A company that builds handling robots, rents them to factories and repairs them at its own cost needs a harmonic drive speed reducer for a mid-arm joint. Its fitters must be able to renew the wearing input parts with hand tools, without opening the output bearing. The joint is indoors, and its own flanges close both ends.

The reducer sits in a 110 mm bore. The fixed flange is open inside 88 mm and has twelve M4 bolts on a 102 mm circle. Four pockets, 7 mm wide and 4.5 mm deep, lie midway between bolts, 90° apart. The arm's flange brings sixteen M4 bolts on a 77 mm circle. The motor shaft is 14 mm with a 5 mm key. It runs in two bearings of its own, which take its thrust. Four M4 threads on a 32 mm circle are needed at the input.

The maker is a gear and bearing shop. It can only grind steel after hardening, not cut it, and tooling must pay for itself within a year.

| Target | Value |
|---|---|
| Yearly volume | 5,000 |
| Ratio | 80:1 with the arm side held; 81:1 accepted with the other side held |
| Rated output torque | 78 N m, from a 1.3 N m motor |
| Momentary torque | 332 N m |
| Output bearing, static radial rating | 28.9 kN |
| Tilting moment | 200 N m |
| Backlash | 30 arcsec at most |
| Life | 8,000 h at 3,500 rpm input |
| Length, everything included | 42 mm at most |
| Mass | 1.5 kg at most |
| Works cost | €150 at most |

## Design

## What the numbers ask for

- **Teeth.** At a radius of about 32 mm, 332 N m is 332/0.032 = 10.4 kN round the mesh.
- **Bolted faces.** At a friction of 0.15, each of the twelve bolts must clamp with 332/0.051/0.15/12 = 3.6 kN. The sixteen on the arm side need the same. High-strength M4 bolts give about 6 kN, so the host's bolts can carry the torque by friction.
- **Fatigue.** The flexible gear bends twice per input turn: 3,500 × 60 × 8,000 × 2 = 3.4 billion cycles. It must live below its endurance limit.
- **Motor.** 78/80/1.3 = 0.75, so the gear must reach 75% efficiency.

## Four layout choices

| Choice | Taken | Alternative, and why it loses |
|---|---|---|
| Flexible gear (flexspline) | Hat, with its brim turned outward | A cup bolts down inside its 61 mm bore. On a 42 mm circle, which leaves room for a flexing diaphragm round it, 332 N m needs 105 kN of clamp: eighteen M4 screws with their heads almost touching |
| Output bearing | One row of crossed rollers | Forty-two 5.5 mm balls in the same room give 15.6 × 42 × 5.5² × cos 45° = 14 kN static, half the target |
| Bearing rings | One piece each, rollers fed through a plugged hole | A split ring needs two more ground faces, and the host's bolts would alter its preload |
| Input | One-piece cam keyed to the shaft | A floating coupling adds pieces and cost to correct a shaft that its own bearings already centre |

Both gears bolt straight to the host. A separate 6 mm steel output flange, 85 mm across, would add 0.27 kg and bring the unit to 1.56 kg and 43.3 mm, over both limits.

## Two teeth of difference

The flexspline has 160 teeth and the circular spline 162. That gives 160/2 = 80:1 with the circular spline held, and 81:1 with the brim held.

The module is 0.4 and the cam springs the flexspline out by 0.36 mm. Its 63.7 mm tip circle then enters the circular spline's 63.36 mm tips by 0.53 mm at each lobe, and passes 0.19 mm clear between lobes.

The cost aim decides the tooth form: stub involutes that a hob cuts, against straight flanks with relieved tips that a broach cuts. No flank is ground. The sprung tube is a cone, so the flexspline's teeth thin toward both ends by 0.35° a flank.

Flank play is set at 0.002 mm, or 0.002/32 rad = 13 arcsec. The grade of the balls under the teeth sets it in practice.

## A tube that is thin enough to bend

The tube and diaphragm are 0.3 mm thick, the rim under the teeth 0.53 mm. Peak torque shears the tube by 332,000/(2π × 30.8² × 0.3) = 186 MPa. A thicker wall would lower that, but the wave would bend it harder on every turn. Bending at the knee is estimated at 225 MPa each way, still to be tested. Radii of 1.5 mm outside and 1.8 mm inside ease the knee, and peening helps its fatigue strength.

The output ring stands 0.6 mm above the diaphragm, which leaves it free to work.

## Crossed rollers, and a way in for them

Forty-two rollers of 5.5 × 5.3 mm lie on an 85 mm circle, their axes alternating. Each has 4.44 mm of contact after chamfers and relief grooves. The static rating is 44 × (1 − 5.5 cos 45°/85) × 42 × 4.44 × 5.5 cos 45° = 30.5 kN.

They enter by an 8 mm hole in the inner ring, so the 110 mm outside stays whole. A plug closes the hole, and its nose is ground with the raceway. A 3 mm dowel holds it. At 28.9 kN the heaviest roller presses with about 4.08 × 28.9/(42 cos 45°) = 4 kN. Two rollers can share the plug, with about two thirds of each on it, so 1.3 × 4 × cos 45° = 3.7 kN pushes it inward. That shears the dowel by 3,700/(2 × 7.07) = 262 MPa, which a hardened dowel stands, at about 1,000 MPa of shear strength.

## Materials and processes

| Piece | Material | Process, and what it asks of the shape |
|---|---|---|
| Outer and inner ring | 100Cr6 | Tempered forgings, turned and drilled, raceway hardened, ground, blackened. Threads are cut before hardening; the inner ring's M4 holes end 2.2 mm from the raceway |
| Loading plug | 100Cr6 | Turned, milled, hardened, ground with its ring |
| Flexspline | 42CrMo4 | Tempered forging, turned, hobbed, peened. The fits are ground |
| Circular spline | 42CrMo4 | Tempered forging, turned, broached. The tooth spaces run straight through |
| Cam | C45 | Tempered bar, turned. Oval and bore are finished in one holding |
| Flexible bearing rings | 100Cr6 | Turned, hardened and ground round; the cam makes them oval |
| Roller spacers | PA6 | Moulded, 210,000 a year |
| Ball cage | PA6-GF30 | Moulded, with 1° of draft |

At 5,000 units a year, forging dies and two small moulds should pay for themselves within the year, though this is not costed.

## Bought parts and seals

Balls, rollers, dowel, screws and washers are bought. An 84 × 94 × 5 lip seal keeps grease in the output bearing. O-rings seal the brim and the circular spline, squeezed by about a quarter of their cord. The unit has no cables or hoses.

Eight M3 screws only hold the unit together until the host's bolts clamp it. The brim's four heads stand 3.6 mm proud, in the host's pockets.

## Assembly and repair

1. Nest the rings, feed rollers and spacers from the bore, then plug and pin the hole.
2. Press in the lip seal, then fit the small O-ring and the circular spline.
3. Lay in the large O-ring and pass the flexspline up through the inner ring. Its round tips overlap the circular spline's by 0.17 mm, so pinch the mouth slightly oval. Fit the brim's screws.
4. Build the flexible bearing, add its cage and press in the cam. Ease this wave generator into the mouth, and grease it.

For repair, the wave generator slides out at the arm side. Four screws then free the flexspline at the other side. The output bearing stays assembled.

## Check against the brief

| Target | Verdict |
|---|---|
| Volume | Not costed; the processes are chosen for 5,000 a year |
| Ratio | Met: 80:1, or 81:1 with the brim held |
| 78 N m rated | To be tested; the final rating may come out up to a tenth lower. That would be a miss, and the teeth, tube or flexible bearing, whichever limits it, would have to be strengthened |
| 1.3 N m motor | To be tested: needs 75% efficiency |
| 332 N m momentary | To be tested; the tube sees 186 MPa of shear |
| 28.9 kN static | Met by calculation for the bearing itself: 30.5 kN, a thin margin. The arm's bolted faces hold only 16 × 6 × 0.15 = 14 kN by friction, so for more the arm's flange must also locate on the circular spline's 85 mm outside; the buyer has to be asked for that. The spline's 67 mm spigot, which then passes the rest on to the inner ring, has still to be checked |
| 200 N m tilting | Met by calculation, but not together with the full radial load: it counts as 2 × 200/0.085 = 4.7 kN more. Whether both act at once is a question for the buyer; if they do, the bearing needs larger rollers |
| 30 arcsec backlash | To be tested; 13 arcsec from flank play |
| 8,000 h at 3,500 rpm | To be tested, once the flexible bearing's life is worked out, and the knee's bending and shear together are set against the endurance limit |
| 42 mm length | Met: 37.3 mm with screw heads |
| 1.5 kg | Met: 1.29 kg |
| Host bore, bolts and shaft | Met: 110 mm outside, circles of 102, 77 and 32 mm, 14 mm keyed bore |
| Repair without opening the bearing | Not shown yet: the layout allows it, but with matched parts; the pull that draws the wave generator out is to be tested |
| €150 | Not costed; this must be worked out, tooling included, before release. Cut teeth, the one-piece cam and moulded spacers serve it |

Three weak spots stay open:

- The flexspline is matched to its flexible bearing and to the outer ring's seat, which stays in the unit. A spare flexspline must therefore be picked to suit that seat's measured size, and comes with its own bearing, whose balls are graded to the circular spline that stays. Both sizes must be recorded for each unit.
- The plug interrupts the inner raceway, and its grinding must leave no step.
- The plain cam corrects no misalignment. The host's faces must be flat and square to the axis within 0.01 mm, which the buyer has yet to confirm.

design.py (build123d, millimetres) builds the pieces and their assembly, and ends with product, the parts list, where each made piece names the folder of its shop programs. Its other words: bodies: what moves as one, the first standing still; joins: how the copies of a body hold; joints: a tree, each at 0 in the pose drawn; flexible: thin and springy; couples: gears, screws, belts and cables; order: each copy with the way it comes from, and how far; show: about six seconds of the product at work; hosted: borne by the machine named in part_of; planet: wheels on a carrier; part_of: the larger machine; yearly: how many are made in a year; spec: the ratings, loads, sizes and flows of such a product; tolerances: datums, sizes and fits that matter, by piece.

FILE: design.py
"""Strain wave reducer, size 25, ratio 80: hat flexspline, plain cam, crossed roller output bearing."""
import math

from build123d import *


# ---- Edges and screws
EDGE = 0.3
LEAD_IN = 0.5
HOLE_EDGE = 0.2
ROOT_R, NOSE_R, WHEEL_R = 0.5, 0.4, 0.2
DRILL_POINT = 140
M3, M3_CORE, M3_CLEAR, M3_PITCH = 3, 2.5, 3.4, 0.5
M4, M4_CORE, M4_CLEAR, M4_PITCH = 4, 3.3, 4.5, 0.7
M3_DEPTH, M3_DRILLED = 6, 8
M4_DEPTH, M4_DRILLED = 7, 8.5  # the holes end 2.2 from the raceway, in the tempered core
HEAD_D, HEAD_H, HEAD_KEY, HEAD_SOCKET = 5.5, 3, 2.5, 1.65  # ISO 4762 M3
KNURLS, KNURL_DEPTH = 36, 0.1
WASHER_D, WASHER_BORE, WASHER_T, WASHER_SLIT = 5.1, 3.1, 0.6, 0.4  # GB/T 859 size 3
BRIM_SCREW_L, SPLINE_SCREW_L = 8, 10  # 4.4 and 4 of thread engaged

# ---- Mounting faces of a size 25 hat unit
UNIT_D = 110
OUTER_CIRCLE, OUTER_HOLES = 102, 12
INNER_CIRCLE, INNER_HOLES = 77, 16
RETAINERS = 4
OUTER_HOLE_START = 180 / OUTER_HOLES
INNER_HOLE_START = 180 / INNER_HOLES

# ---- Gearing: 80:1 with the circular spline held, 81:1 with the brim held
FLEX_TEETH = 160
RING_TEETH = FLEX_TEETH + 2
MODULE, PRESSURE_ANGLE = 0.4, 25
SHIFT, THINNING, TOOTH_ROOT_R = -0.75, 0.12, 0.12
LOBE = 0.36  # how far the cam springs the bearing and the flexspline outward
# The sprung tube is a cone: its wave is 0.27 at the band's heel, 0.36 over the balls and 0.42 at the mouth.
# From TAPER_Z the teeth thin evenly both ways: on the cone they bear in a line from there to the mouth, and the heel is eased.
TAPER_Z, TOOTH_TAPER = 25.5, 0.35  # degrees a flank
FLEX_TIP_D = 63.7
FLEX_ROOT_D = MODULE * (FLEX_TEETH - 2.5 + 2 * SHIFT)
FLEX_BLANK_D = MODULE * (FLEX_TEETH + 2 + 2 * SHIFT)  # hobbed to full height, then ground back to stub teeth
RING_TIP_D, RING_ROOT_D = 63.36, 64.7  # 0.53 of working depth at the lobes, 0.19 clear between them
RING_GAP, RING_FLANK = 0.839, 25.5  # tooth space between the straight flanks, taken at the tips, and their angle: 0.002 of backlash
TIP_RELIEF_R, TIP_RELIEF_H = 0.7, 0.23  # the flanks curve away toward the tips: teeth enter 0.05 clear, and peak torque winds the mesh up 0.013
BROACH_PLAY = 0.04  # the broach's body in the bore that forms the tips

# ---- Flexspline
BRIM_T = 3
BRIM_BORE = 88
PILOT_D, PILOT_H, PILOT_PLAY = 95, 1.2, 0.005  # centres the brim in the outer ring; both are ground, and matched
DIAPHRAGM_Z = BRIM_T + PILOT_H
FLEX_H = 33.5
FLEX_BORE = 61.34  # ground, and matched to its flexible bearing from 0 to 0.004 tight
TUBE_WALL, DIAPHRAGM_T = 0.3, 0.3  # the wave bends the knee by 225 MPa each way
KNEE_R, BRIM_FILLET = 1.5, 1
BAND_W, BAND_RAMP = 11, 2.5  # tooth band and its run into the tube
BAND_Z = FLEX_H - BAND_W
RAMP_Z = BAND_Z - BAND_RAMP
MOUTH_EDGE = 0.2
CREST_Z, HEEL_RELIEF, MOUTH_RELIEF = 29, 0.2, 0.08  # from over the balls its tips taper both ways, the circular spline's toward the mouth

# ---- Circular spline
SPLINE_D, SPLINE_H = 85, 10
SPIGOT_D, SPIGOT_H, SPIGOT_PLAY = 67, 3, 0.005  # ground true to the teeth, and matched to its seat
TOOTH_CHAMFER_D, TOOTH_CHAMFER_H = 65.4, 0.5
COUNTERBORE_D, COUNTERBORE_H = 6, 4.6

# ---- Crossed roller bearing
OUTER_H, BEARING_H = 18.7, 20.7
INNER_LIFT = PILOT_H + 0.6  # room for the diaphragm to work under the inner ring
INNER_H = BEARING_H - INNER_LIFT
PILOT_SEAT_H = PILOT_H + 0.1  # the ring bears on the brim outside the pilot, and leaves the diaphragm free
RACE_D, RACE_Z = 85, 7.5  # pitch circle, and its height in the outer ring
LAND_GAP = 0.4
ROLLERS, ROLLER_D, ROLLER_L, ROLLER_EDGE = 42, 5.5, 5.3, 0.25
VEE = ROLLER_D / math.sqrt(2)  # no play: the rollers are graded for a light preload
RELIEF_W, RELIEF_PAST = 1, 0.2  # grease and grinding groove at the root of each vee
OUTER_BORE, INNER_LAND_D = RACE_D + LAND_GAP, RACE_D - LAND_GAP
INNER_RACE_Z = RACE_Z - INNER_LIFT
INNER_BORE = 64.2
SPIGOT_SEAT_H = 4
SPACER_D, SPACER_L, SPACER_WEB = 5.2, 2.8, 0.73  # sorted by their webs to leave the set 2.3 to 3.5 of slack, too little for one to turn over
SPACER_SEAT_R, SPACER_CROWN = 2.8, 0.2
PLUG_D, PLUG_PLAY, PLUG_ANGLE = 8, 0.005, 45  # matched to its honed hole
PLUG_FROM, PLUG_TO = 32.2, 42.1  # its ends, from the bearing's axis
COUNTERSINK_TO = 32.8  # the loading hole's countersink leads the rollers in, and stops the plug's head
PLUG_HEAD_D, PLUG_HEAD_GAP = 8.6, 0.05  # the pin draws the head this far off its stop
PLUG_SLOT_W, PLUG_SLOT_H = 1.5, 0.6  # in line with the raceway: a blade holds and clocks the plug by it
PIN_D, PIN_L, PIN_PRESS = 3, 12, 0.01  # hardened dowel 3 p6 x 12
PIN_SEAT = [-0.006, 0]  # K6: the hole's blind end grips the pin; its mouth and the plug are H6 and locate it
PIN_R, PIN_SUNK, PIN_DRILLED = 35.2, 0.1, 13.5

# ---- Seals
SEAL_BORE, SEAL_D, SEAL_W, SEAL_SUNK = 84, 94, 5, 0.3  # rotary shaft seal 84 x 94 x 5
SEAL_SEAT_H = SEAL_W + SEAL_SUNK
SEAL_SECTION = [(4, 0), (4.5, 0), (5.1, 0.7), (5.1, 4.6), (4.7, 5), (2.2, 5), (1.9, 4.5), (1.1, 4.5), (0.2, 4.9), (-0.05, 4.7), (0.8, 3.8),
                (0.7, 2.8), (-0.2, 1.4), (0.6, 0.5), (1.5, 0.5), (1.5, 2.6), (1.9, 3.8), (4, 3.8)]  # from its bore; lips and rim as moulded
SEAL_BAND_D, SEAL_BAND_W, SEAL_BAND_H = 90.7, 1.8, 0.1  # a sunk band round its face
SEAL_NOTCH_PAIRS, SEAL_NOTCH_GAP, SEAL_NOTCH_W, SEAL_NOTCH_H = 10, 2.5, 0.8, 0.4  # where the mould holds its steel case
TRACK_Z = 10.5  # where the seal's track begins on the inner ring
GARTER_D, GARTER_WIRE, GARTER_Z = 87.2, 1.2, 1.5
BRIM_ORING, BRIM_CORD, BRIM_GROOVE_D, BRIM_GROOVE_H = 90, 1.8, 94.8, 1.35  # its height from the pilot's face
SPLINE_CORD, SPLINE_GROOVE_D, SPLINE_GROOVE_H = 1.3, 70.5, 1

# ---- Wave generator
WAVE_BORE, WAVE_D, WAVE_INNER_W, WAVE_OUTER_W = 45.212, 61.341, 6.35, 9.015  # the standard sizes of a size 25 flexible bearing
BALLS, BALL_D = 23, 5.556
BALL_CIRCLE = (WAVE_BORE + WAVE_D) / 2
GROOVE_R, GROOVE_H, BALL_PLAY = 2.9, 0.45, 0.005  # once fitted; the balls' grade sets the gear's backlash
LAND_EDGE = 0.15
CAGE_T, CAGE_BACK, CAGE_HORN, DRAFT = 2.4, 4.3, 1.1, 1
POCKET_D = 6.1  # on the oval, each ball runs 0.18 ahead of its place and 0.18 behind it
GREASE_FILM, GREASE_LEVEL, GREASE_CREST = 0.05, 1.6, 0.3
CAM_PRESS = 0.015  # a k5 seat: 80 MPa of hoop stress in the inner ring
CAM_R = (WAVE_BORE + CAM_PRESS) / 2
CAM_LOBE = LOBE + BALL_PLAY
CAM_SUNK = 1.6
SHOULDER_D, SHOULDER_T = 47.6, 1.5
FLANGE_D, FLANGE_T = 54, 1.5  # keeps the cage between the balls
CAM_T = WAVE_INNER_W + SHOULDER_T + FLANGE_T
HUB_D, HUB_FILLET, CAM_H = 24, 0.8, 16
SHAFT_D, KEY_W, KEY_TO = 14, 5, 9.3  # bore 14 H7, keyway DIN 6885-1 5 x 5
CAM_CIRCLE, CAM_HOLES, CAM_HOLE_EDGE = 32, 4, 0.1

# ---- Where the pieces stand
BRIM_Z = HEAD_H + WASHER_T
OUTER_Z = BRIM_Z + BRIM_T
INNER_Z = OUTER_Z + INNER_LIFT
ROLLER_Z = OUTER_Z + RACE_Z
SEAL_Z = OUTER_Z + OUTER_H - SEAL_SEAT_H
SPLINE_Z = INNER_Z + INNER_H
TOP_Z = SPLINE_Z + SPLINE_H
CAM_Z = TOP_Z - CAM_SUNK
BALL_Z = CAM_Z - WAVE_INNER_W / 2
RING_CREST_Z = BRIM_Z + CREST_Z - SPLINE_Z
HOUSING_TURN, OUTPUT_TURN, CAM_TURN, BALL_TURN, SEAL_TURN = 45, 77.4, 210.5, 6, 7
MESH_TURN = (2 * CAM_TURN + FLEX_TEETH * HOUSING_TURN + 180) / RING_TEETH - OUTPUT_TURN  # a tooth meets a space at each lobe

FOOT = (Align.CENTER, Align.CENTER, Align.MIN)
HANG = (Align.CENTER, Align.CENTER, Align.MAX)
UNDERSIDE = Rot(180, 0, 0)


def circle_of(diameter, count, start=0):
    return [polar(diameter / 2, start + 360 * k / count) for k in range(count)]


def corners(sketch, *points):
    """The sketch's vertices at these (radius, height) points."""
    return [sketch.vertices().sort_by_distance((r, z, 0))[0] for r, z in points]


def hole_tool(*steps, mouth=HOLE_EDGE, point=False, exit_edge=0):
    """What a hole takes away, down from z = 0: (diameter, depth) steps, a chamfered mouth, and a drill point or a chamfered exit."""
    first, (last, bottom) = steps[0][0], steps[-1]
    outline, level = [(0, 0), (first / 2 + mouth, 0)], mouth
    for diameter, depth in steps:
        outline += [(diameter / 2, -level), (diameter / 2, -depth)]
        level = depth
    if exit_edge:
        outline[-1:] = [(last / 2, exit_edge - bottom), (last / 2 + exit_edge, -bottom)]
    outline.append((0, -bottom - point * last / 2 / math.tan(math.radians(DRILL_POINT / 2))))
    with BuildPart(mode=Mode.PRIVATE) as tool:
        with BuildSketch(Plane.XZ):
            Polygon(*outline, align=None)
        revolve(axis=Axis.Z)
    return tool.part


def vee(side, land_d, z):
    """A raceway's section from land to land, rising: side is 1 in the outer ring and -1 in the inner ring."""
    mouth = VEE - abs(land_d - RACE_D) / 2
    neck, floor = RACE_D / 2 + side * (VEE - RELIEF_W / 2), RACE_D / 2 + side * (VEE + RELIEF_PAST)
    lower = [(land_d / 2, -mouth), (neck, -RELIEF_W / 2), (floor, -RELIEF_W / 2)]
    return [(r, z + h) for r, h in lower] + [(r, z - h) for r, h in lower[::-1]]


def flex_half_gap(radius, z):
    """Half the angle of the flexspline's tooth space at this radius and height."""
    involute = lambda a: math.tan(a) - a
    alpha, pitch_r = math.radians(PRESSURE_ANGLE), MODULE * FLEX_TEETH / 2
    thinning = THINNING + 2 * abs(z - TAPER_Z) * math.tan(math.radians(TOOTH_TAPER))
    thickness = MODULE * (math.pi / 2 + 2 * SHIFT * math.tan(alpha)) - thinning
    half_tooth = thickness / (2 * pitch_r) + involute(alpha) - involute(math.acos(pitch_r * math.cos(alpha) / radius))
    return 180 / FLEX_TEETH - math.degrees(half_tooth)


def flex_tooth_space():
    """One space of the flexspline, about +x: it widens evenly toward the ramp's foot and toward the mouth."""
    radii = FLEX_ROOT_D / 2, (FLEX_ROOT_D + FLEX_BLANK_D) / 4, FLEX_BLANK_D / 2
    with BuildPart(mode=Mode.PRIVATE) as space:
        for z in (RAMP_Z, TAPER_Z, FLEX_H):
            left, right = ([polar(r, side * flex_half_gap(r, z)) for r in radii] for side in (1, -1))
            with BuildSketch(Plane.XY.offset(z)) as section:
                with BuildLine():
                    ThreePointArc(*left)
                    Line(left[-1], right[-1])
                    ThreePointArc(*right[::-1])
                    Line(right[0], left[0])
                make_face()
                fillet(corners(section, left[0], right[0]), TOOTH_ROOT_R)
        loft(ruled=True)
    return space.part


def ring_flank():
    """One flank of the circular spline's space about +x: straight from the root, then the relief's arc out past the tip."""
    slope = math.radians(RING_FLANK)
    straight = [Vector(RING_TIP_D / 2 + h, RING_GAP / 2 - h * math.tan(slope)) for h in ((RING_ROOT_D - RING_TIP_D) / 2, TIP_RELIEF_H)]
    centre = straight[1] + Vector(math.sin(slope), math.cos(slope)) * TIP_RELIEF_R
    x = (RING_TIP_D - BROACH_PLAY) / 2
    return [*straight, Vector(x, centre.Y - math.sqrt(TIP_RELIEF_R**2 - (centre.X - x) ** 2))]


def ring_tooth_space():
    root, blend, tip = ring_flank()
    with BuildSketch(mode=Mode.PRIVATE) as space:
        with BuildLine():
            Polyline((root.X, 0), root, blend)
            TangentArc(blend, tip, tangent=blend - root)
            Line(tip, (tip.X, 0))
            mirror(about=Plane.XZ)
        make_face()
    return space.sketch


def make_flexspline():
    """Drawn round, as it is made; the wave generator springs its mouth oval."""
    bore, tube, tip = FLEX_BORE / 2, FLEX_BORE / 2 + TUBE_WALL, FLEX_TIP_D / 2
    pilot, under = (PILOT_D - PILOT_PLAY) / 2, DIAPHRAGM_Z - DIAPHRAGM_T
    with BuildPart() as part:
        with BuildSketch(Plane.XZ) as section:
            Polygon((BRIM_BORE / 2, 0), (UNIT_D / 2, 0), (UNIT_D / 2, BRIM_T), (pilot, BRIM_T), (pilot, DIAPHRAGM_Z), (tube, DIAPHRAGM_Z), (tube, RAMP_Z),
                    (tip - HEEL_RELIEF, BAND_Z), (tip, CREST_Z), (tip - MOUTH_RELIEF, FLEX_H), (bore, FLEX_H), (bore, under), (BRIM_BORE / 2, under), align=None)
            fillet(corners(section, (tube, DIAPHRAGM_Z)), KNEE_R)
            fillet(corners(section, (bore, under)), KNEE_R + TUBE_WALL)
            fillet(corners(section, (BRIM_BORE / 2, under)), BRIM_FILLET)
            fillet(corners(section, (pilot, BRIM_T)), WHEEL_R)
            chamfer(corners(section, (BRIM_BORE / 2, 0), (UNIT_D / 2, 0), (UNIT_D / 2, BRIM_T), (pilot, DIAPHRAGM_Z)), EDGE)
            chamfer(corners(section, (bore, FLEX_H)), MOUTH_EDGE)
            chamfer(corners(section, (tip - MOUTH_RELIEF, FLEX_H)), EDGE)
        revolve(axis=Axis.Z)
        space = flex_tooth_space()
        with PolarLocations(0, FLEX_TEETH):
            add(space, mode=Mode.SUBTRACT)
        with Locations(UNDERSIDE):
            with PolarLocations(OUTER_CIRCLE / 2, OUTER_HOLES, OUTER_HOLE_START):
                add(hole_tool((M4_CLEAR, BRIM_T), exit_edge=HOLE_EDGE), mode=Mode.SUBTRACT)
            with PolarLocations(OUTER_CIRCLE / 2, RETAINERS):
                add(hole_tool((M3_CLEAR, BRIM_T), exit_edge=HOLE_EDGE), mode=Mode.SUBTRACT)
    return part.part


def make_circular_spline():
    spigot, tip = (SPIGOT_D - SPIGOT_PLAY) / 2, RING_TIP_D / 2
    with BuildPart() as part:
        with BuildSketch(Plane.XZ) as section:
            Polygon((tip, -SPIGOT_H), (spigot, -SPIGOT_H), (spigot, 0), (SPLINE_D / 2, 0), (SPLINE_D / 2, SPLINE_H),
                    (TOOTH_CHAMFER_D / 2, SPLINE_H), (tip + MOUTH_RELIEF, SPLINE_H - TOOTH_CHAMFER_H), (tip, RING_CREST_Z), align=None)
            chamfer(corners(section, (tip, -SPIGOT_H), (spigot, -SPIGOT_H), (SPLINE_D / 2, 0), (SPLINE_D / 2, SPLINE_H)), EDGE)
            fillet(corners(section, (spigot, 0)), NOSE_R)
        revolve(axis=Axis.Z)
        space = ring_tooth_space()
        with BuildSketch(Plane.XY.offset(-SPIGOT_H)), PolarLocations(0, RING_TEETH, MESH_TURN):
            add(space)
        extrude(amount=SPIGOT_H + SPLINE_H, mode=Mode.SUBTRACT)
        with Locations((0, 0, SPLINE_H)):
            with PolarLocations(INNER_CIRCLE / 2, INNER_HOLES, INNER_HOLE_START):
                add(hole_tool((M4_CLEAR, SPLINE_H), exit_edge=HOLE_EDGE), mode=Mode.SUBTRACT)
            with PolarLocations(INNER_CIRCLE / 2, RETAINERS):
                add(hole_tool((COUNTERBORE_D, COUNTERBORE_H), (M3_CLEAR, SPLINE_H), exit_edge=HOLE_EDGE), mode=Mode.SUBTRACT)
    return part.part


def make_outer_ring():
    bore, floor = OUTER_BORE / 2, OUTER_H - SEAL_SEAT_H
    with BuildPart() as part:
        with BuildSketch(Plane.XZ) as section:
            Polygon((bore, PILOT_SEAT_H), (PILOT_D / 2, PILOT_SEAT_H), (PILOT_D / 2, 0), (UNIT_D / 2, 0), (UNIT_D / 2, OUTER_H), (SEAL_D / 2, OUTER_H),
                    (SEAL_D / 2, floor), (bore, floor), *vee(1, OUTER_BORE, RACE_Z)[::-1], align=None)
            chamfer(corners(section, (PILOT_D / 2, 0), (UNIT_D / 2, 0), (UNIT_D / 2, OUTER_H), (SEAL_D / 2, OUTER_H), (bore, floor)), EDGE)
            chamfer(corners(section, (bore, PILOT_SEAT_H)), LEAD_IN)
            fillet(corners(section, (SEAL_D / 2, floor)), ROOT_R)
            with Locations((BRIM_ORING / 2, PILOT_H)):
                Rectangle((BRIM_GROOVE_D - BRIM_ORING) / 2, BRIM_GROOVE_H, align=Align.MIN, mode=Mode.SUBTRACT)
        revolve(axis=Axis.Z)
        with Locations((0, 0, OUTER_H)), PolarLocations(OUTER_CIRCLE / 2, OUTER_HOLES, OUTER_HOLE_START):
            add(hole_tool((M4_CLEAR, OUTER_H), exit_edge=HOLE_EDGE), mode=Mode.SUBTRACT)
        with Locations(UNDERSIDE), PolarLocations(OUTER_CIRCLE / 2, RETAINERS):
            add(hole_tool((M3, M3_DEPTH), (M3_CORE, M3_DRILLED), point=True), mode=Mode.SUBTRACT)
    return part.part


def make_inner_ring():
    bore, land, track = INNER_BORE / 2, INNER_LAND_D / 2, SEAL_BORE / 2
    seat, groove = INNER_H - SPIGOT_SEAT_H, INNER_H - SPLINE_GROOVE_H
    with BuildPart() as part:
        with BuildSketch(Plane.XZ) as section:
            Polygon((bore, 0), (land, 0), *vee(-1, INNER_LAND_D, INNER_RACE_Z), (land, TRACK_Z - (land - track)), (track, TRACK_Z), (track, INNER_H),
                    (SPLINE_GROOVE_D / 2, INNER_H), (SPLINE_GROOVE_D / 2, groove), (SPIGOT_D / 2, groove), (SPIGOT_D / 2, seat), (bore, seat), align=None)
            chamfer(corners(section, (bore, 0), (land, 0), (track, INNER_H)), LEAD_IN)
            chamfer(corners(section, (SPIGOT_D / 2, groove), (bore, seat)), EDGE)
            fillet(corners(section, (SPIGOT_D / 2, seat)), ROOT_R)
            fillet(corners(section, (SPLINE_GROOVE_D / 2, groove)), NOSE_R)
        revolve(axis=Axis.Z)
        with Locations((0, 0, INNER_H)):
            with PolarLocations(INNER_CIRCLE / 2, INNER_HOLES, INNER_HOLE_START):
                add(hole_tool((M4, M4_DEPTH), (M4_CORE, M4_DRILLED), point=True), mode=Mode.SUBTRACT)
            with PolarLocations(INNER_CIRCLE / 2, RETAINERS, PLUG_ANGLE):
                add(hole_tool((M3, M3_DEPTH), (M3_CORE, M3_DRILLED), point=True), mode=Mode.SUBTRACT)
        # Loading hole for the rollers, countersunk in the bore, and the hole of the pin that holds its plug
        flare = COUNTERSINK_TO - bore + 1
        with BuildSketch(Plane.XY.offset(INNER_RACE_Z)):
            Polygon((bore - 1, 0), (RACE_D / 2, 0), (RACE_D / 2, PLUG_D / 2), (COUNTERSINK_TO, PLUG_D / 2), (bore - 1, PLUG_D / 2 + flare), align=None)
        revolve(axis=Axis((0, 0, INNER_RACE_Z), (1, 0, 0)), mode=Mode.SUBTRACT)
        with Locations(Pos(PIN_R, 0) * UNDERSIDE):
            add(hole_tool((PIN_D, PIN_DRILLED), point=True), mode=Mode.SUBTRACT)
    return part.part


def plug_outline():
    """Half the plug's length section as (x, radius), from its head to its nose."""
    shank, head, neck, length = (PLUG_D - PLUG_PLAY) / 2, PLUG_HEAD_D / 2, COUNTERSINK_TO - PLUG_HEAD_GAP - PLUG_FROM, PLUG_TO - PLUG_FROM
    return [(0, head), (neck - (head - shank), head), (neck, shank), (length - EDGE, shank), (length, shank - EDGE)]


def make_plug():
    """Closes the loading hole. Its nose is a part of the inner raceway, and is ground with it, pinned in its own ring."""
    with BuildPart() as part:
        with BuildSketch():
            Polygon((0, 0), (PLUG_TO - PLUG_FROM, 0), *plug_outline()[::-1], align=None)
        revolve(axis=Axis.X)
        Box(PLUG_SLOT_H, PLUG_HEAD_D, PLUG_SLOT_W, align=(Align.MIN, Align.CENTER, Align.CENTER), mode=Mode.SUBTRACT)
        with BuildSketch(Plane.XZ):
            Polygon(*[(r - PLUG_FROM, z) for r, z in vee(-1, RACE_D, 0)], align=None)
        revolve(axis=Axis((-PLUG_FROM, 0, 0), (0, 0, 1)), mode=Mode.SUBTRACT)
        with Locations((PIN_R - PLUG_FROM, 0, 0)):
            Hole(PIN_D / 2)
    return part.part


def make_spacer():
    """Lies along z between two crossed rollers, a crowned saddle toward each; x points at a corner of the raceway."""
    reach, centre = SPACER_D / 2 + EDGE, SPACER_WEB / 2 + SPACER_SEAT_R
    with BuildPart() as part:
        Cylinder(SPACER_D / 2, SPACER_L)
        for side, along in ((1, (1, 1, 0)), (-1, (-1, 1, 0))):
            plane = Plane(origin=(0, 0, side * centre), x_dir=along, z_dir=(0, 0, 1))
            with BuildSketch(plane):
                with BuildLine():
                    rim = ThreePointArc((-reach, SPACER_SEAT_R + SPACER_CROWN), (0, SPACER_SEAT_R), (reach, SPACER_SEAT_R + SPACER_CROWN))
                    Polyline(rim @ 1, (reach, 0), (-reach, 0), rim @ 0)
                make_face()
            revolve(axis=Axis(plane.origin, along), mode=Mode.SUBTRACT)
    return part.part


def make_cam():
    """The lobes lie along x, with the keyway; z = 0 is the top face."""
    hub, flange, shoulder = HUB_D / 2, FLANGE_D / 2, SHOULDER_D / 2
    with BuildPart() as part:
        with BuildSketch():
            Ellipse(CAM_R + CAM_LOBE, CAM_R - CAM_LOBE)
        extrude(amount=-WAVE_INNER_W)
        chamfer(part.edges().group_by(Axis.Z)[-1], EDGE)
        with BuildSketch(Plane.XZ) as section:
            Polygon((0, -CAM_H), (hub, -CAM_H), (hub, -CAM_T), (flange, -CAM_T), (flange, FLANGE_T - CAM_T), (shoulder, FLANGE_T - CAM_T),
                    (shoulder, -WAVE_INNER_W), (0, -WAVE_INNER_W), align=None)
            chamfer(corners(section, (hub, -CAM_H)), LEAD_IN)
            chamfer(corners(section, (flange, -CAM_T), (flange, FLANGE_T - CAM_T)), EDGE)
            fillet(corners(section, (hub, -CAM_T)), HUB_FILLET)
            fillet(corners(section, (shoulder, FLANGE_T - CAM_T)), NOSE_R)
        revolve(axis=Axis.Z)
        add(hole_tool((SHAFT_D, CAM_H), mouth=LEAD_IN, exit_edge=LEAD_IN), mode=Mode.SUBTRACT)
        Box(KEY_TO, KEY_W, CAM_H, align=(Align.MIN, Align.CENTER, Align.MAX), mode=Mode.SUBTRACT)
        with PolarLocations(CAM_CIRCLE / 2, CAM_HOLES):
            add(hole_tool((M4, CAM_T), mouth=CAM_HOLE_EDGE), mode=Mode.SUBTRACT)
    return part.part


def ball_race(side):
    """The radii of a ball groove's bottom and of its lands: side is 1 in the outer ring and -1 in the inner ring."""
    stretch = CAM_PRESS / 2 if side < 0 else 0  # what the cam adds to the inner ring
    race = BALL_CIRCLE / 2 + side * (BALL_D + BALL_PLAY) / 2 - stretch
    return race, race - side * GROOVE_H


def wave_ring(side, back_d, width):
    """A ring of the flexible bearing, drawn round as it is ground; the cam springs it oval."""
    race, land = ball_race(side)
    with BuildPart(mode=Mode.PRIVATE) as part:
        with BuildSketch(Plane.XZ) as section:
            with Locations(((land + back_d / 2) / 2, 0)):
                Rectangle(abs(back_d / 2 - land), width)
            chamfer(corners(section, (back_d / 2, -width / 2), (back_d / 2, width / 2)), EDGE)
            chamfer(corners(section, (land, -width / 2), (land, width / 2)), LAND_EDGE)
            with Locations((race - side * GROOVE_R, 0)):
                Circle(GROOVE_R, mode=Mode.SUBTRACT)
        revolve(axis=Axis.Z)
    return part.part


def make_wave_inner_ring():
    return wave_ring(-1, WAVE_BORE, WAVE_INNER_W)


def make_wave_outer_ring():
    return wave_ring(1, WAVE_D, WAVE_OUTER_W)


def make_cage():
    """Crown cage: its back lies between the balls and the cam's flange, and a horn stands between each two balls."""
    inside, outside = (BALL_CIRCLE - CAGE_T) / 2, (BALL_CIRCLE + CAGE_T) / 2
    lean = (CAGE_BACK + CAGE_HORN) * math.tan(math.radians(DRAFT))
    with BuildPart() as part:
        with BuildSketch(Plane.XZ):
            Polygon((inside, -CAGE_BACK), (outside, -CAGE_BACK), (outside - lean, CAGE_HORN), (inside + lean, CAGE_HORN), align=None)
        revolve(axis=Axis.Z)
        with PolarLocations(BALL_CIRCLE / 2, BALLS):
            Cylinder(POCKET_D / 2, 2 * CAGE_T, rotation=(0, 90, 0), mode=Mode.SUBTRACT)
            Box(2 * CAGE_T, POCKET_D, CAGE_HORN, align=FOOT, mode=Mode.SUBTRACT)
    return part.part


def make_grease():
    """The bead laid into the flexible bearing: on the cage, between the balls, and up the walls of both rings."""
    inside, outside = ball_race(-1)[1] + GREASE_FILM, ball_race(1)[1] - GREASE_FILM
    with BuildPart() as part:
        with BuildSketch(Plane.XZ):
            with BuildLine():
                hollow = ThreePointArc((inside, WAVE_INNER_W / 2 - GREASE_CREST), (BALL_CIRCLE / 2, GREASE_LEVEL), (outside, WAVE_OUTER_W / 2 - 2 * GREASE_CREST))
                Polyline(hollow @ 1, (outside, CAGE_HORN), (inside, CAGE_HORN), hollow @ 0)
            make_face()
        revolve(axis=Axis.Z)
        with PolarLocations(BALL_CIRCLE / 2, BALLS):
            Sphere(BALL_D / 2 + GREASE_FILM, rotation=(0, 90, 0), mode=Mode.SUBTRACT)
    return part.part


def make_ball():
    with BuildPart() as part:
        Sphere(BALL_D / 2)
    return part.part


def make_roller():
    with BuildPart() as part:
        Cylinder(ROLLER_D / 2, ROLLER_L)
        chamfer(part.edges().filter_by(GeomType.CIRCLE), ROLLER_EDGE)
    return part.part


def make_plug_pin():
    with BuildPart() as part:
        Cylinder((PIN_D + PIN_PRESS) / 2, PIN_L, align=FOOT)
        chamfer(part.edges().filter_by(GeomType.CIRCLE), EDGE)
    return part.part


def make_lip_seal():
    """A sprung lip below and a dust lip above."""
    with BuildPart() as part:
        with BuildSketch(Plane.XZ):
            Polygon(*[(SEAL_BORE / 2 + r, z) for r, z in SEAL_SECTION], align=None)
            with Locations((GARTER_D / 2, GARTER_Z)):
                Circle(GARTER_WIRE / 2, mode=Mode.SUBTRACT)
            with Locations((SEAL_BAND_D / 2, SEAL_W)):
                Rectangle(SEAL_BAND_W, SEAL_BAND_H, align=(Align.CENTER, Align.MAX), mode=Mode.SUBTRACT)
        revolve(axis=Axis.Z)
        with BuildSketch(Plane.XY.offset(SEAL_W)), PolarLocations(SEAL_BAND_D / 2, SEAL_NOTCH_PAIRS), GridLocations(0, SEAL_NOTCH_GAP, 1, 2):
            Rectangle(SEAL_BAND_W - 2 * SEAL_BAND_H, SEAL_NOTCH_W)
        extrude(amount=-SEAL_NOTCH_H, mode=Mode.SUBTRACT)
    return part.part


def cord_ring(bore, cord):
    with BuildPart(mode=Mode.PRIVATE) as part:
        Torus((bore + cord) / 2, cord / 2)
    return part.part


def make_garter_spring():
    return cord_ring(GARTER_D - GARTER_WIRE, GARTER_WIRE)


def make_brim_oring():
    return cord_ring(BRIM_ORING, BRIM_CORD)


def make_spline_oring():
    return cord_ring(SPIGOT_D, SPLINE_CORD)


def cap_screw(length):
    with BuildPart(mode=Mode.PRIVATE) as part:
        Cylinder(HEAD_D / 2, HEAD_H, align=FOOT)
        Cylinder(M3 / 2, length, align=HANG)
        rims = part.edges().filter_by(GeomType.CIRCLE).sort_by(Axis.Z)
        chamfer([rims[0], rims[-1]], EDGE)
        with BuildSketch(Plane.XY.offset(HEAD_H)):
            RegularPolygon(HEAD_KEY / 2, 6, major_radius=False)
        extrude(amount=-HEAD_SOCKET, mode=Mode.SUBTRACT)
        with BuildSketch(Plane.XY.offset(EDGE)), PolarLocations(HEAD_D / 2, KNURLS):
            RegularPolygon(KNURL_DEPTH, 4)
        extrude(amount=HEAD_H - EDGE, mode=Mode.SUBTRACT)
    return part.part


def make_brim_screw():
    return cap_screw(BRIM_SCREW_L)


def make_spline_screw():
    return cap_screw(SPLINE_SCREW_L)


def make_spring_washer():
    """Pressed flat, as it lies under a tight screw."""
    with BuildPart() as part:
        Cylinder(WASHER_D / 2, WASHER_T, align=FOOT)
        Hole(WASHER_BORE / 2)
        Box(WASHER_D, WASHER_SLIT, WASHER_T, align=(Align.MIN, Align.CENTER, Align.MIN), mode=Mode.SUBTRACT)
    return part.part


LOADING_TURN = OUTPUT_TURN + PLUG_ANGLE
ROLLER_STEP, BALL_STEP = 360 / ROLLERS, 360 / BALLS
SPACER_R = RACE_D / 2 * math.cos(math.radians(ROLLER_STEP / 2))


def roller_place(k):
    """Each roller leans 45 degrees, in and out by turns."""
    return Rot(0, 0, LOADING_TURN + k * ROLLER_STEP) * Pos(RACE_D / 2, 0, ROLLER_Z) * Rot(0, 45 * (-1) ** k, 0)


def spacer_place(k):
    return Rot(0, 0, LOADING_TURN + (k + 0.5) * ROLLER_STEP) * Pos(SPACER_R, 0, ROLLER_Z) * Rot(0, -90 * (k % 2), 0) * Rot(-90, 0, 0)


def on_axis(z, turn=0):
    return Location((0, 0, z), (0, 0, turn))


if __name__ == "__main__":
    roller, spacer, ball = make_roller(), make_spacer(), make_ball()
    brim_screw, spline_screw, washer = make_brim_screw(), make_spline_screw(), make_spring_washer()
    brim_spots, spline_spots = circle_of(OUTER_CIRCLE, RETAINERS, HOUSING_TURN), circle_of(INNER_CIRCLE, RETAINERS, OUTPUT_TURN)
    washer_spots = [(x, y, HEAD_H) for x, y in brim_spots] + [(x, y, TOP_Z - COUNTERBORE_H) for x, y in spline_spots]
    assembly = Compound(children=[
        on_axis(OUTER_Z, HOUSING_TURN) * make_outer_ring(),  # Outer ring-1
        on_axis(BRIM_Z, HOUSING_TURN) * make_flexspline(),  # Flexspline-1
        on_axis(OUTER_Z + PILOT_H + BRIM_GROOVE_H / 2) * make_brim_oring(),  # Brim O-ring-1
        *[Location(spot) * washer for spot in washer_spots],  # Spring washer
        *[Location((x, y, HEAD_H), (180, 0, 0)) * brim_screw for x, y in brim_spots],  # Brim screw
        on_axis(SEAL_Z, SEAL_TURN) * make_lip_seal(),  # Lip seal-1
        on_axis(SEAL_Z + GARTER_Z) * make_garter_spring(),  # Garter spring-1
        *[roller_place(k) * roller for k in range(ROLLERS)],  # Roller
        *[spacer_place(k) * spacer for k in range(ROLLERS)],  # Spacer
        on_axis(INNER_Z, LOADING_TURN) * make_inner_ring(),  # Inner ring-1
        on_axis(ROLLER_Z, LOADING_TURN) * Pos(PLUG_FROM, 0, 0) * make_plug(),  # Loading plug-1
        on_axis(INNER_Z + PIN_SUNK, LOADING_TURN) * Pos(PIN_R, 0, 0) * make_plug_pin(),  # Plug pin-1
        on_axis(SPLINE_Z - SPLINE_GROOVE_H / 2) * make_spline_oring(),  # Spline O-ring-1
        on_axis(SPLINE_Z, OUTPUT_TURN) * make_circular_spline(),  # Circular spline-1
        *[Location((x, y, TOP_Z - COUNTERBORE_H + WASHER_T)) * spline_screw for x, y in spline_spots],  # Spline screw
        on_axis(CAM_Z, CAM_TURN) * make_cam(),  # Cam-1
        on_axis(BALL_Z) * make_wave_inner_ring(),  # Wave inner ring-1
        on_axis(BALL_Z) * make_wave_outer_ring(),  # Wave outer ring-1
        *[Location((x, y, BALL_Z)) * ball for x, y in circle_of(BALL_CIRCLE, BALLS, BALL_TURN)],  # Ball
        on_axis(BALL_Z, BALL_TURN) * make_cage(),  # Ball cage-1
        on_axis(BALL_Z, BALL_TURN) * make_grease(),  # Grease-1
    ])


def copies(name, count):
    return [f"{name}-{k + 1}" for k in range(count)]


def fed(name, angle, path, **more):
    """A rolling element goes in by the path, and is pushed round the raceway to its place, this angle further on."""
    step = {"put": [name], "path": path, **more}
    if turn := round((180 - angle) % 360 - 180, 3):
        step["turn"] = {"at": [0, 0, 0], "axis": UP, "angle": turn}
    return turn, step


def far_first(steps):
    return [step for turn, step in sorted(steps, key=lambda pair: -abs(pair[0]))]


UP, DOWN = [0, 0, 1], [0, 0, -1]
LOADING_WAY = [[*polar(-20, LOADING_TURN), 0], [0, 0, 30]]
ROLLER_FEED = far_first([fed(f"{name}-{k + 1}", (k + half) * ROLLER_STEP, LOADING_WAY) for k in range(ROLLERS) for name, half in (("Roller", 0), ("Spacer", 0.5))])
# The last roller goes in while the set's slack is gathered at the loading hole.
ROLLER_FEED[-1]["aside"] = {"Spacer-1": [*polar(1.1, LOADING_TURN + 90), 0], f"Spacer-{ROLLERS}": [*polar(1.1, LOADING_TURN - 90), 0]}
# The balls are snapped in by springing the thin outer ring
FILLING_WAY, RING_ASIDE = [[*polar(-0.5, BALL_TURN), 0], [0, 0, 15]], {"Wave inner ring-1": [*polar(-1.2, BALL_TURN), 0]}
BALL_FEED = far_first([fed(f"Ball-{k + 1}", k * BALL_STEP, FILLING_WAY, aside=RING_ASIDE) for k in range(BALLS)])
PACE_ROLLER, PACE_TURN = f"Roller-{ROLLERS}", LOADING_TURN - ROLLER_STEP
WASHERS = copies("Spring washer", 2 * RETAINERS)
BRIM_WASHERS, SPLINE_WASHERS = WASHERS[:RETAINERS], WASHERS[RETAINERS:]
OUTPUT_RATIO = (RING_TEETH - FLEX_TEETH) / RING_TEETH
SEAL = f"rotary shaft seal {SEAL_BORE} x {SEAL_D} x {SEAL_W} NBR with garter spring"

product = {
    "name": "Strain wave reducer 25-80",
    "yearly": 5000,
    "pieces": {
        "Outer ring": {"folder": "outer_ring", "material": "bearing steel 100Cr6", "finish": "blackened steel"},
        "Inner ring": {"folder": "inner_ring", "material": "bearing steel 100Cr6", "finish": "blackened steel"},
        "Loading plug": {"folder": "plug", "material": "bearing steel 100Cr6", "finish": "blackened steel"},
        "Spacer": {"folder": "spacer", "material": "PA6", "finish": "ivory plastic"},
        "Flexspline": {"folder": "flexspline", "material": "alloy steel 42CrMo4", "finish": "#dcdad6 steel", "flexible": True},
        "Circular spline": {"folder": "circular_spline", "material": "alloy steel 42CrMo4", "finish": "#cbc3ba steel"},
        "Cam": {"folder": "cam", "material": "steel C45", "finish": "#c9c8ca steel"},
        "Wave inner ring": {"folder": "wave_inner_ring", "material": "bearing steel 100Cr6", "finish": "#c9c8ca steel"},
        "Wave outer ring": {"folder": "wave_outer_ring", "material": "bearing steel 100Cr6", "finish": "#c9c8ca steel"},
        "Ball cage": {"folder": "cage", "material": "PA6-GF30", "finish": "ivory plastic"},
        "Grease": {"bought": "strain wave gear grease, NLGI 2", "material": "grease", "finish": "#d9cf5f plastic", "grams": 1},
        "Ball": {"bought": f"BALL {BALL_D}"},
        "Roller": {"bought": f"cylindrical bearing roller {ROLLER_D} x {ROLLER_L}, hardened and ground", "material": "bearing steel 100Cr6", "finish": "steel"},
        "Plug pin": {"bought": f"hardened dowel pin {PIN_D} p6 x {PIN_L}", "material": "bearing steel 100Cr6", "finish": "steel"},
        "Lip seal": {"bought": SEAL, "material": "rubber NBR", "finish": "black rubber", "grams": 12},
        "Garter spring": {"bought": SEAL, "material": "spring steel", "finish": "steel", "grams": 1},
        "Brim O-ring": {"bought": f"ORING {BRIM_ORING}x{BRIM_CORD}"},
        "Spline O-ring": {"bought": f"ORING {SPIGOT_D}x{SPLINE_CORD}"},
        "Brim screw": {"bought": f"ISO4762 M3x{BRIM_SCREW_L}", "finish": "nickel"},
        "Spline screw": {"bought": f"ISO4762 M3x{SPLINE_SCREW_L}", "finish": "nickel"},
        "Spring washer": {"bought": "split spring washer GB/T 859 size 3", "material": "spring steel", "finish": "nickel"},
    },
    "bodies": {
        "housing": ["Outer ring-1", "Flexspline-1", "Wave outer ring-1"],
        "input": ["Cam-1", "Wave inner ring-1"],
        "ball set": ["Ball cage-1", "Grease-1", *copies("Ball", BALLS)[1:]],
        "ball": ["Ball-1"],
        "output": ["Inner ring-1", "Loading plug-1", "Plug pin-1", "Spline O-ring-1", "Circular spline-1", *SPLINE_WASHERS, *copies("Spline screw", RETAINERS)],
        "roller set": [*copies("Roller", ROLLERS)[:-1], *copies("Spacer", ROLLERS)],
        "roller": [PACE_ROLLER],
    },
    "joins": [
        ["Wave inner ring-1", "Cam-1", "press"],
        ["Grease-1", "Ball cage-1", "rests"],  # it clings to cage, balls and rings
        ["Plug pin-1", "Inner ring-1", "press"],
        ["Lip seal-1", "Outer ring-1", "press"],
    ],
    "joints": [
        # The cam is keyed on the host's shaft, whose two bearings centre it and take its thrust.
        {"name": "input", "type": "hinge", "on": "housing", "moves": "input", "at": [0, 0, BALL_Z], "axis": UP, "hosted": True},
        {"name": "output", "type": "hinge", "on": "housing", "moves": "output", "at": [0, 0, ROLLER_Z], "axis": UP},
        {"name": "ball set", "type": "hinge", "on": "housing", "moves": "ball set", "at": [0, 0, BALL_Z], "axis": UP},
        {"name": "roller set", "type": "hinge", "on": "housing", "moves": "roller set", "at": [0, 0, ROLLER_Z], "axis": UP},
        {"name": "ball", "type": "hinge", "on": "ball set", "moves": "ball", "at": [*polar(BALL_CIRCLE / 2, BALL_TURN), BALL_Z], "axis": UP},
        {"name": "roller", "type": "hinge", "on": "roller set", "moves": "roller", "at": [*polar(RACE_D / 2, PACE_TURN), ROLLER_Z], "axis": [*polar(-1, PACE_TURN), 1]},
    ],
    # No motor, brake, encoder or cable belongs to the unit: the host machine brings them.
    # The cam's lobes carry the flexspline's teeth into the circular spline's, which gains two teeth a turn.
    "couples": [
        {"follows": "output", "drive": "input", "ratio": OUTPUT_RATIO, "between": ["Circular spline-1", "Cam-1"]},
        {"follows": "ball set", "drive": "input", "ratio": (1 - BALL_D / BALL_CIRCLE) / 2, "between": ["Ball-1", "Wave outer ring-1"], "friction": True, "planet": True},
        {"follows": "ball", "drive": "input", "ratio": -(BALL_CIRCLE / BALL_D - BALL_D / BALL_CIRCLE) / 2, "between": ["Ball-1", "Wave inner ring-1"], "friction": True, "planet": True},
        {"follows": "roller set", "drive": "output", "ratio": (1 - VEE / RACE_D) / 2, "between": [PACE_ROLLER, "Outer ring-1"], "friction": True, "planet": True},
        {"follows": "roller", "drive": "output", "ratio": -RACE_D / ROLLER_D * (1 - (VEE / RACE_D) ** 2) / 2, "between": [PACE_ROLLER, "Inner ring-1"], "friction": True, "planet": True},
    ],
    "order": [
        {"put": ["Outer ring-1"]},
        {"put": ["Inner ring-1"], "from": UP, "travel": 25},
        *ROLLER_FEED,
        {"put": ["Loading plug-1"], "path": LOADING_WAY},
        {"put": ["Plug pin-1"], "from": DOWN, "travel": 20},
        {"put": ["Lip seal-1", "Garter spring-1"], "from": UP, "travel": 15},
        {"put": ["Spline O-ring-1"], "from": UP, "travel": 10},
        {"put": ["Circular spline-1"], "from": UP, "travel": 15},
        {"put": SPLINE_WASHERS, "from": UP, "travel": 10},
        {"put": copies("Spline screw", RETAINERS), "from": UP, "travel": 20},
        {"put": ["Brim O-ring-1"], "from": DOWN, "travel": 10},
        {"put": ["Flexspline-1"], "from": DOWN, "travel": 40},
        {"put": BRIM_WASHERS, "from": DOWN, "travel": 10},
        {"put": copies("Brim screw", RETAINERS), "from": DOWN, "travel": 15},
        {"group": "wave generator", "steps": [
            {"put": ["Wave outer ring-1"]},
            {"put": ["Wave inner ring-1"], "from": UP, "travel": 15},
            *BALL_FEED,
            {"put": ["Ball cage-1"], "from": DOWN, "travel": 15},
            {"put": ["Cam-1"], "from": DOWN, "travel": 20},
        ]},
        # It slides in by hand and the sprung oval grips it; in use the host's shaft sets its depth.
        {"put": ["@wave generator"], "from": UP, "travel": 25},
        {"put": ["Grease-1"], "from": UP, "travel": 10},
    ],
    "show": [
        {"move": {"input": 360}, "seconds": 1.5},
        {"move": {"input": 90 / OUTPUT_RATIO}, "seconds": 3},
        {"move": {"input": 45 / OUTPUT_RATIO}, "seconds": 1.5},
    ],
    "tolerances": {"Inner ring": {"features": [{"at": [PIN_R, 0, PIN_L], "size": PIN_SEAT}]}},
    "part_of": "robot joint",
    "spec": {
        "grams": 1290,
        "size": [UNIT_D, UNIT_D, TOP_Z],
        "mates": [["Flexspline-1", f"PCD {OUTER_CIRCLE}"], ["Outer ring-1", f"PCD {OUTER_CIRCLE}"], ["Circular spline-1", f"PCD {INNER_CIRCLE}"], ["Cam-1", f"PCD {CAM_CIRCLE}"]],
        # Rated output torque, and what the host's motor must give for it at 75% efficiency.
        "work": [{"drive": "input", "by": "motor", "out": "output", "travel": 360 * OUTPUT_RATIO, "newtons": 78000, "rated": 1300}],
        # Momentary peak torque, and the output bearing's static rating
        "loads": [{"joint": "output", "newton_metres": 332}, {"on": "Inner ring-1", "newtons": 28900, "way": [1, 0, 0], "at": [0, 0, ROLLER_Z]}],
    },
}
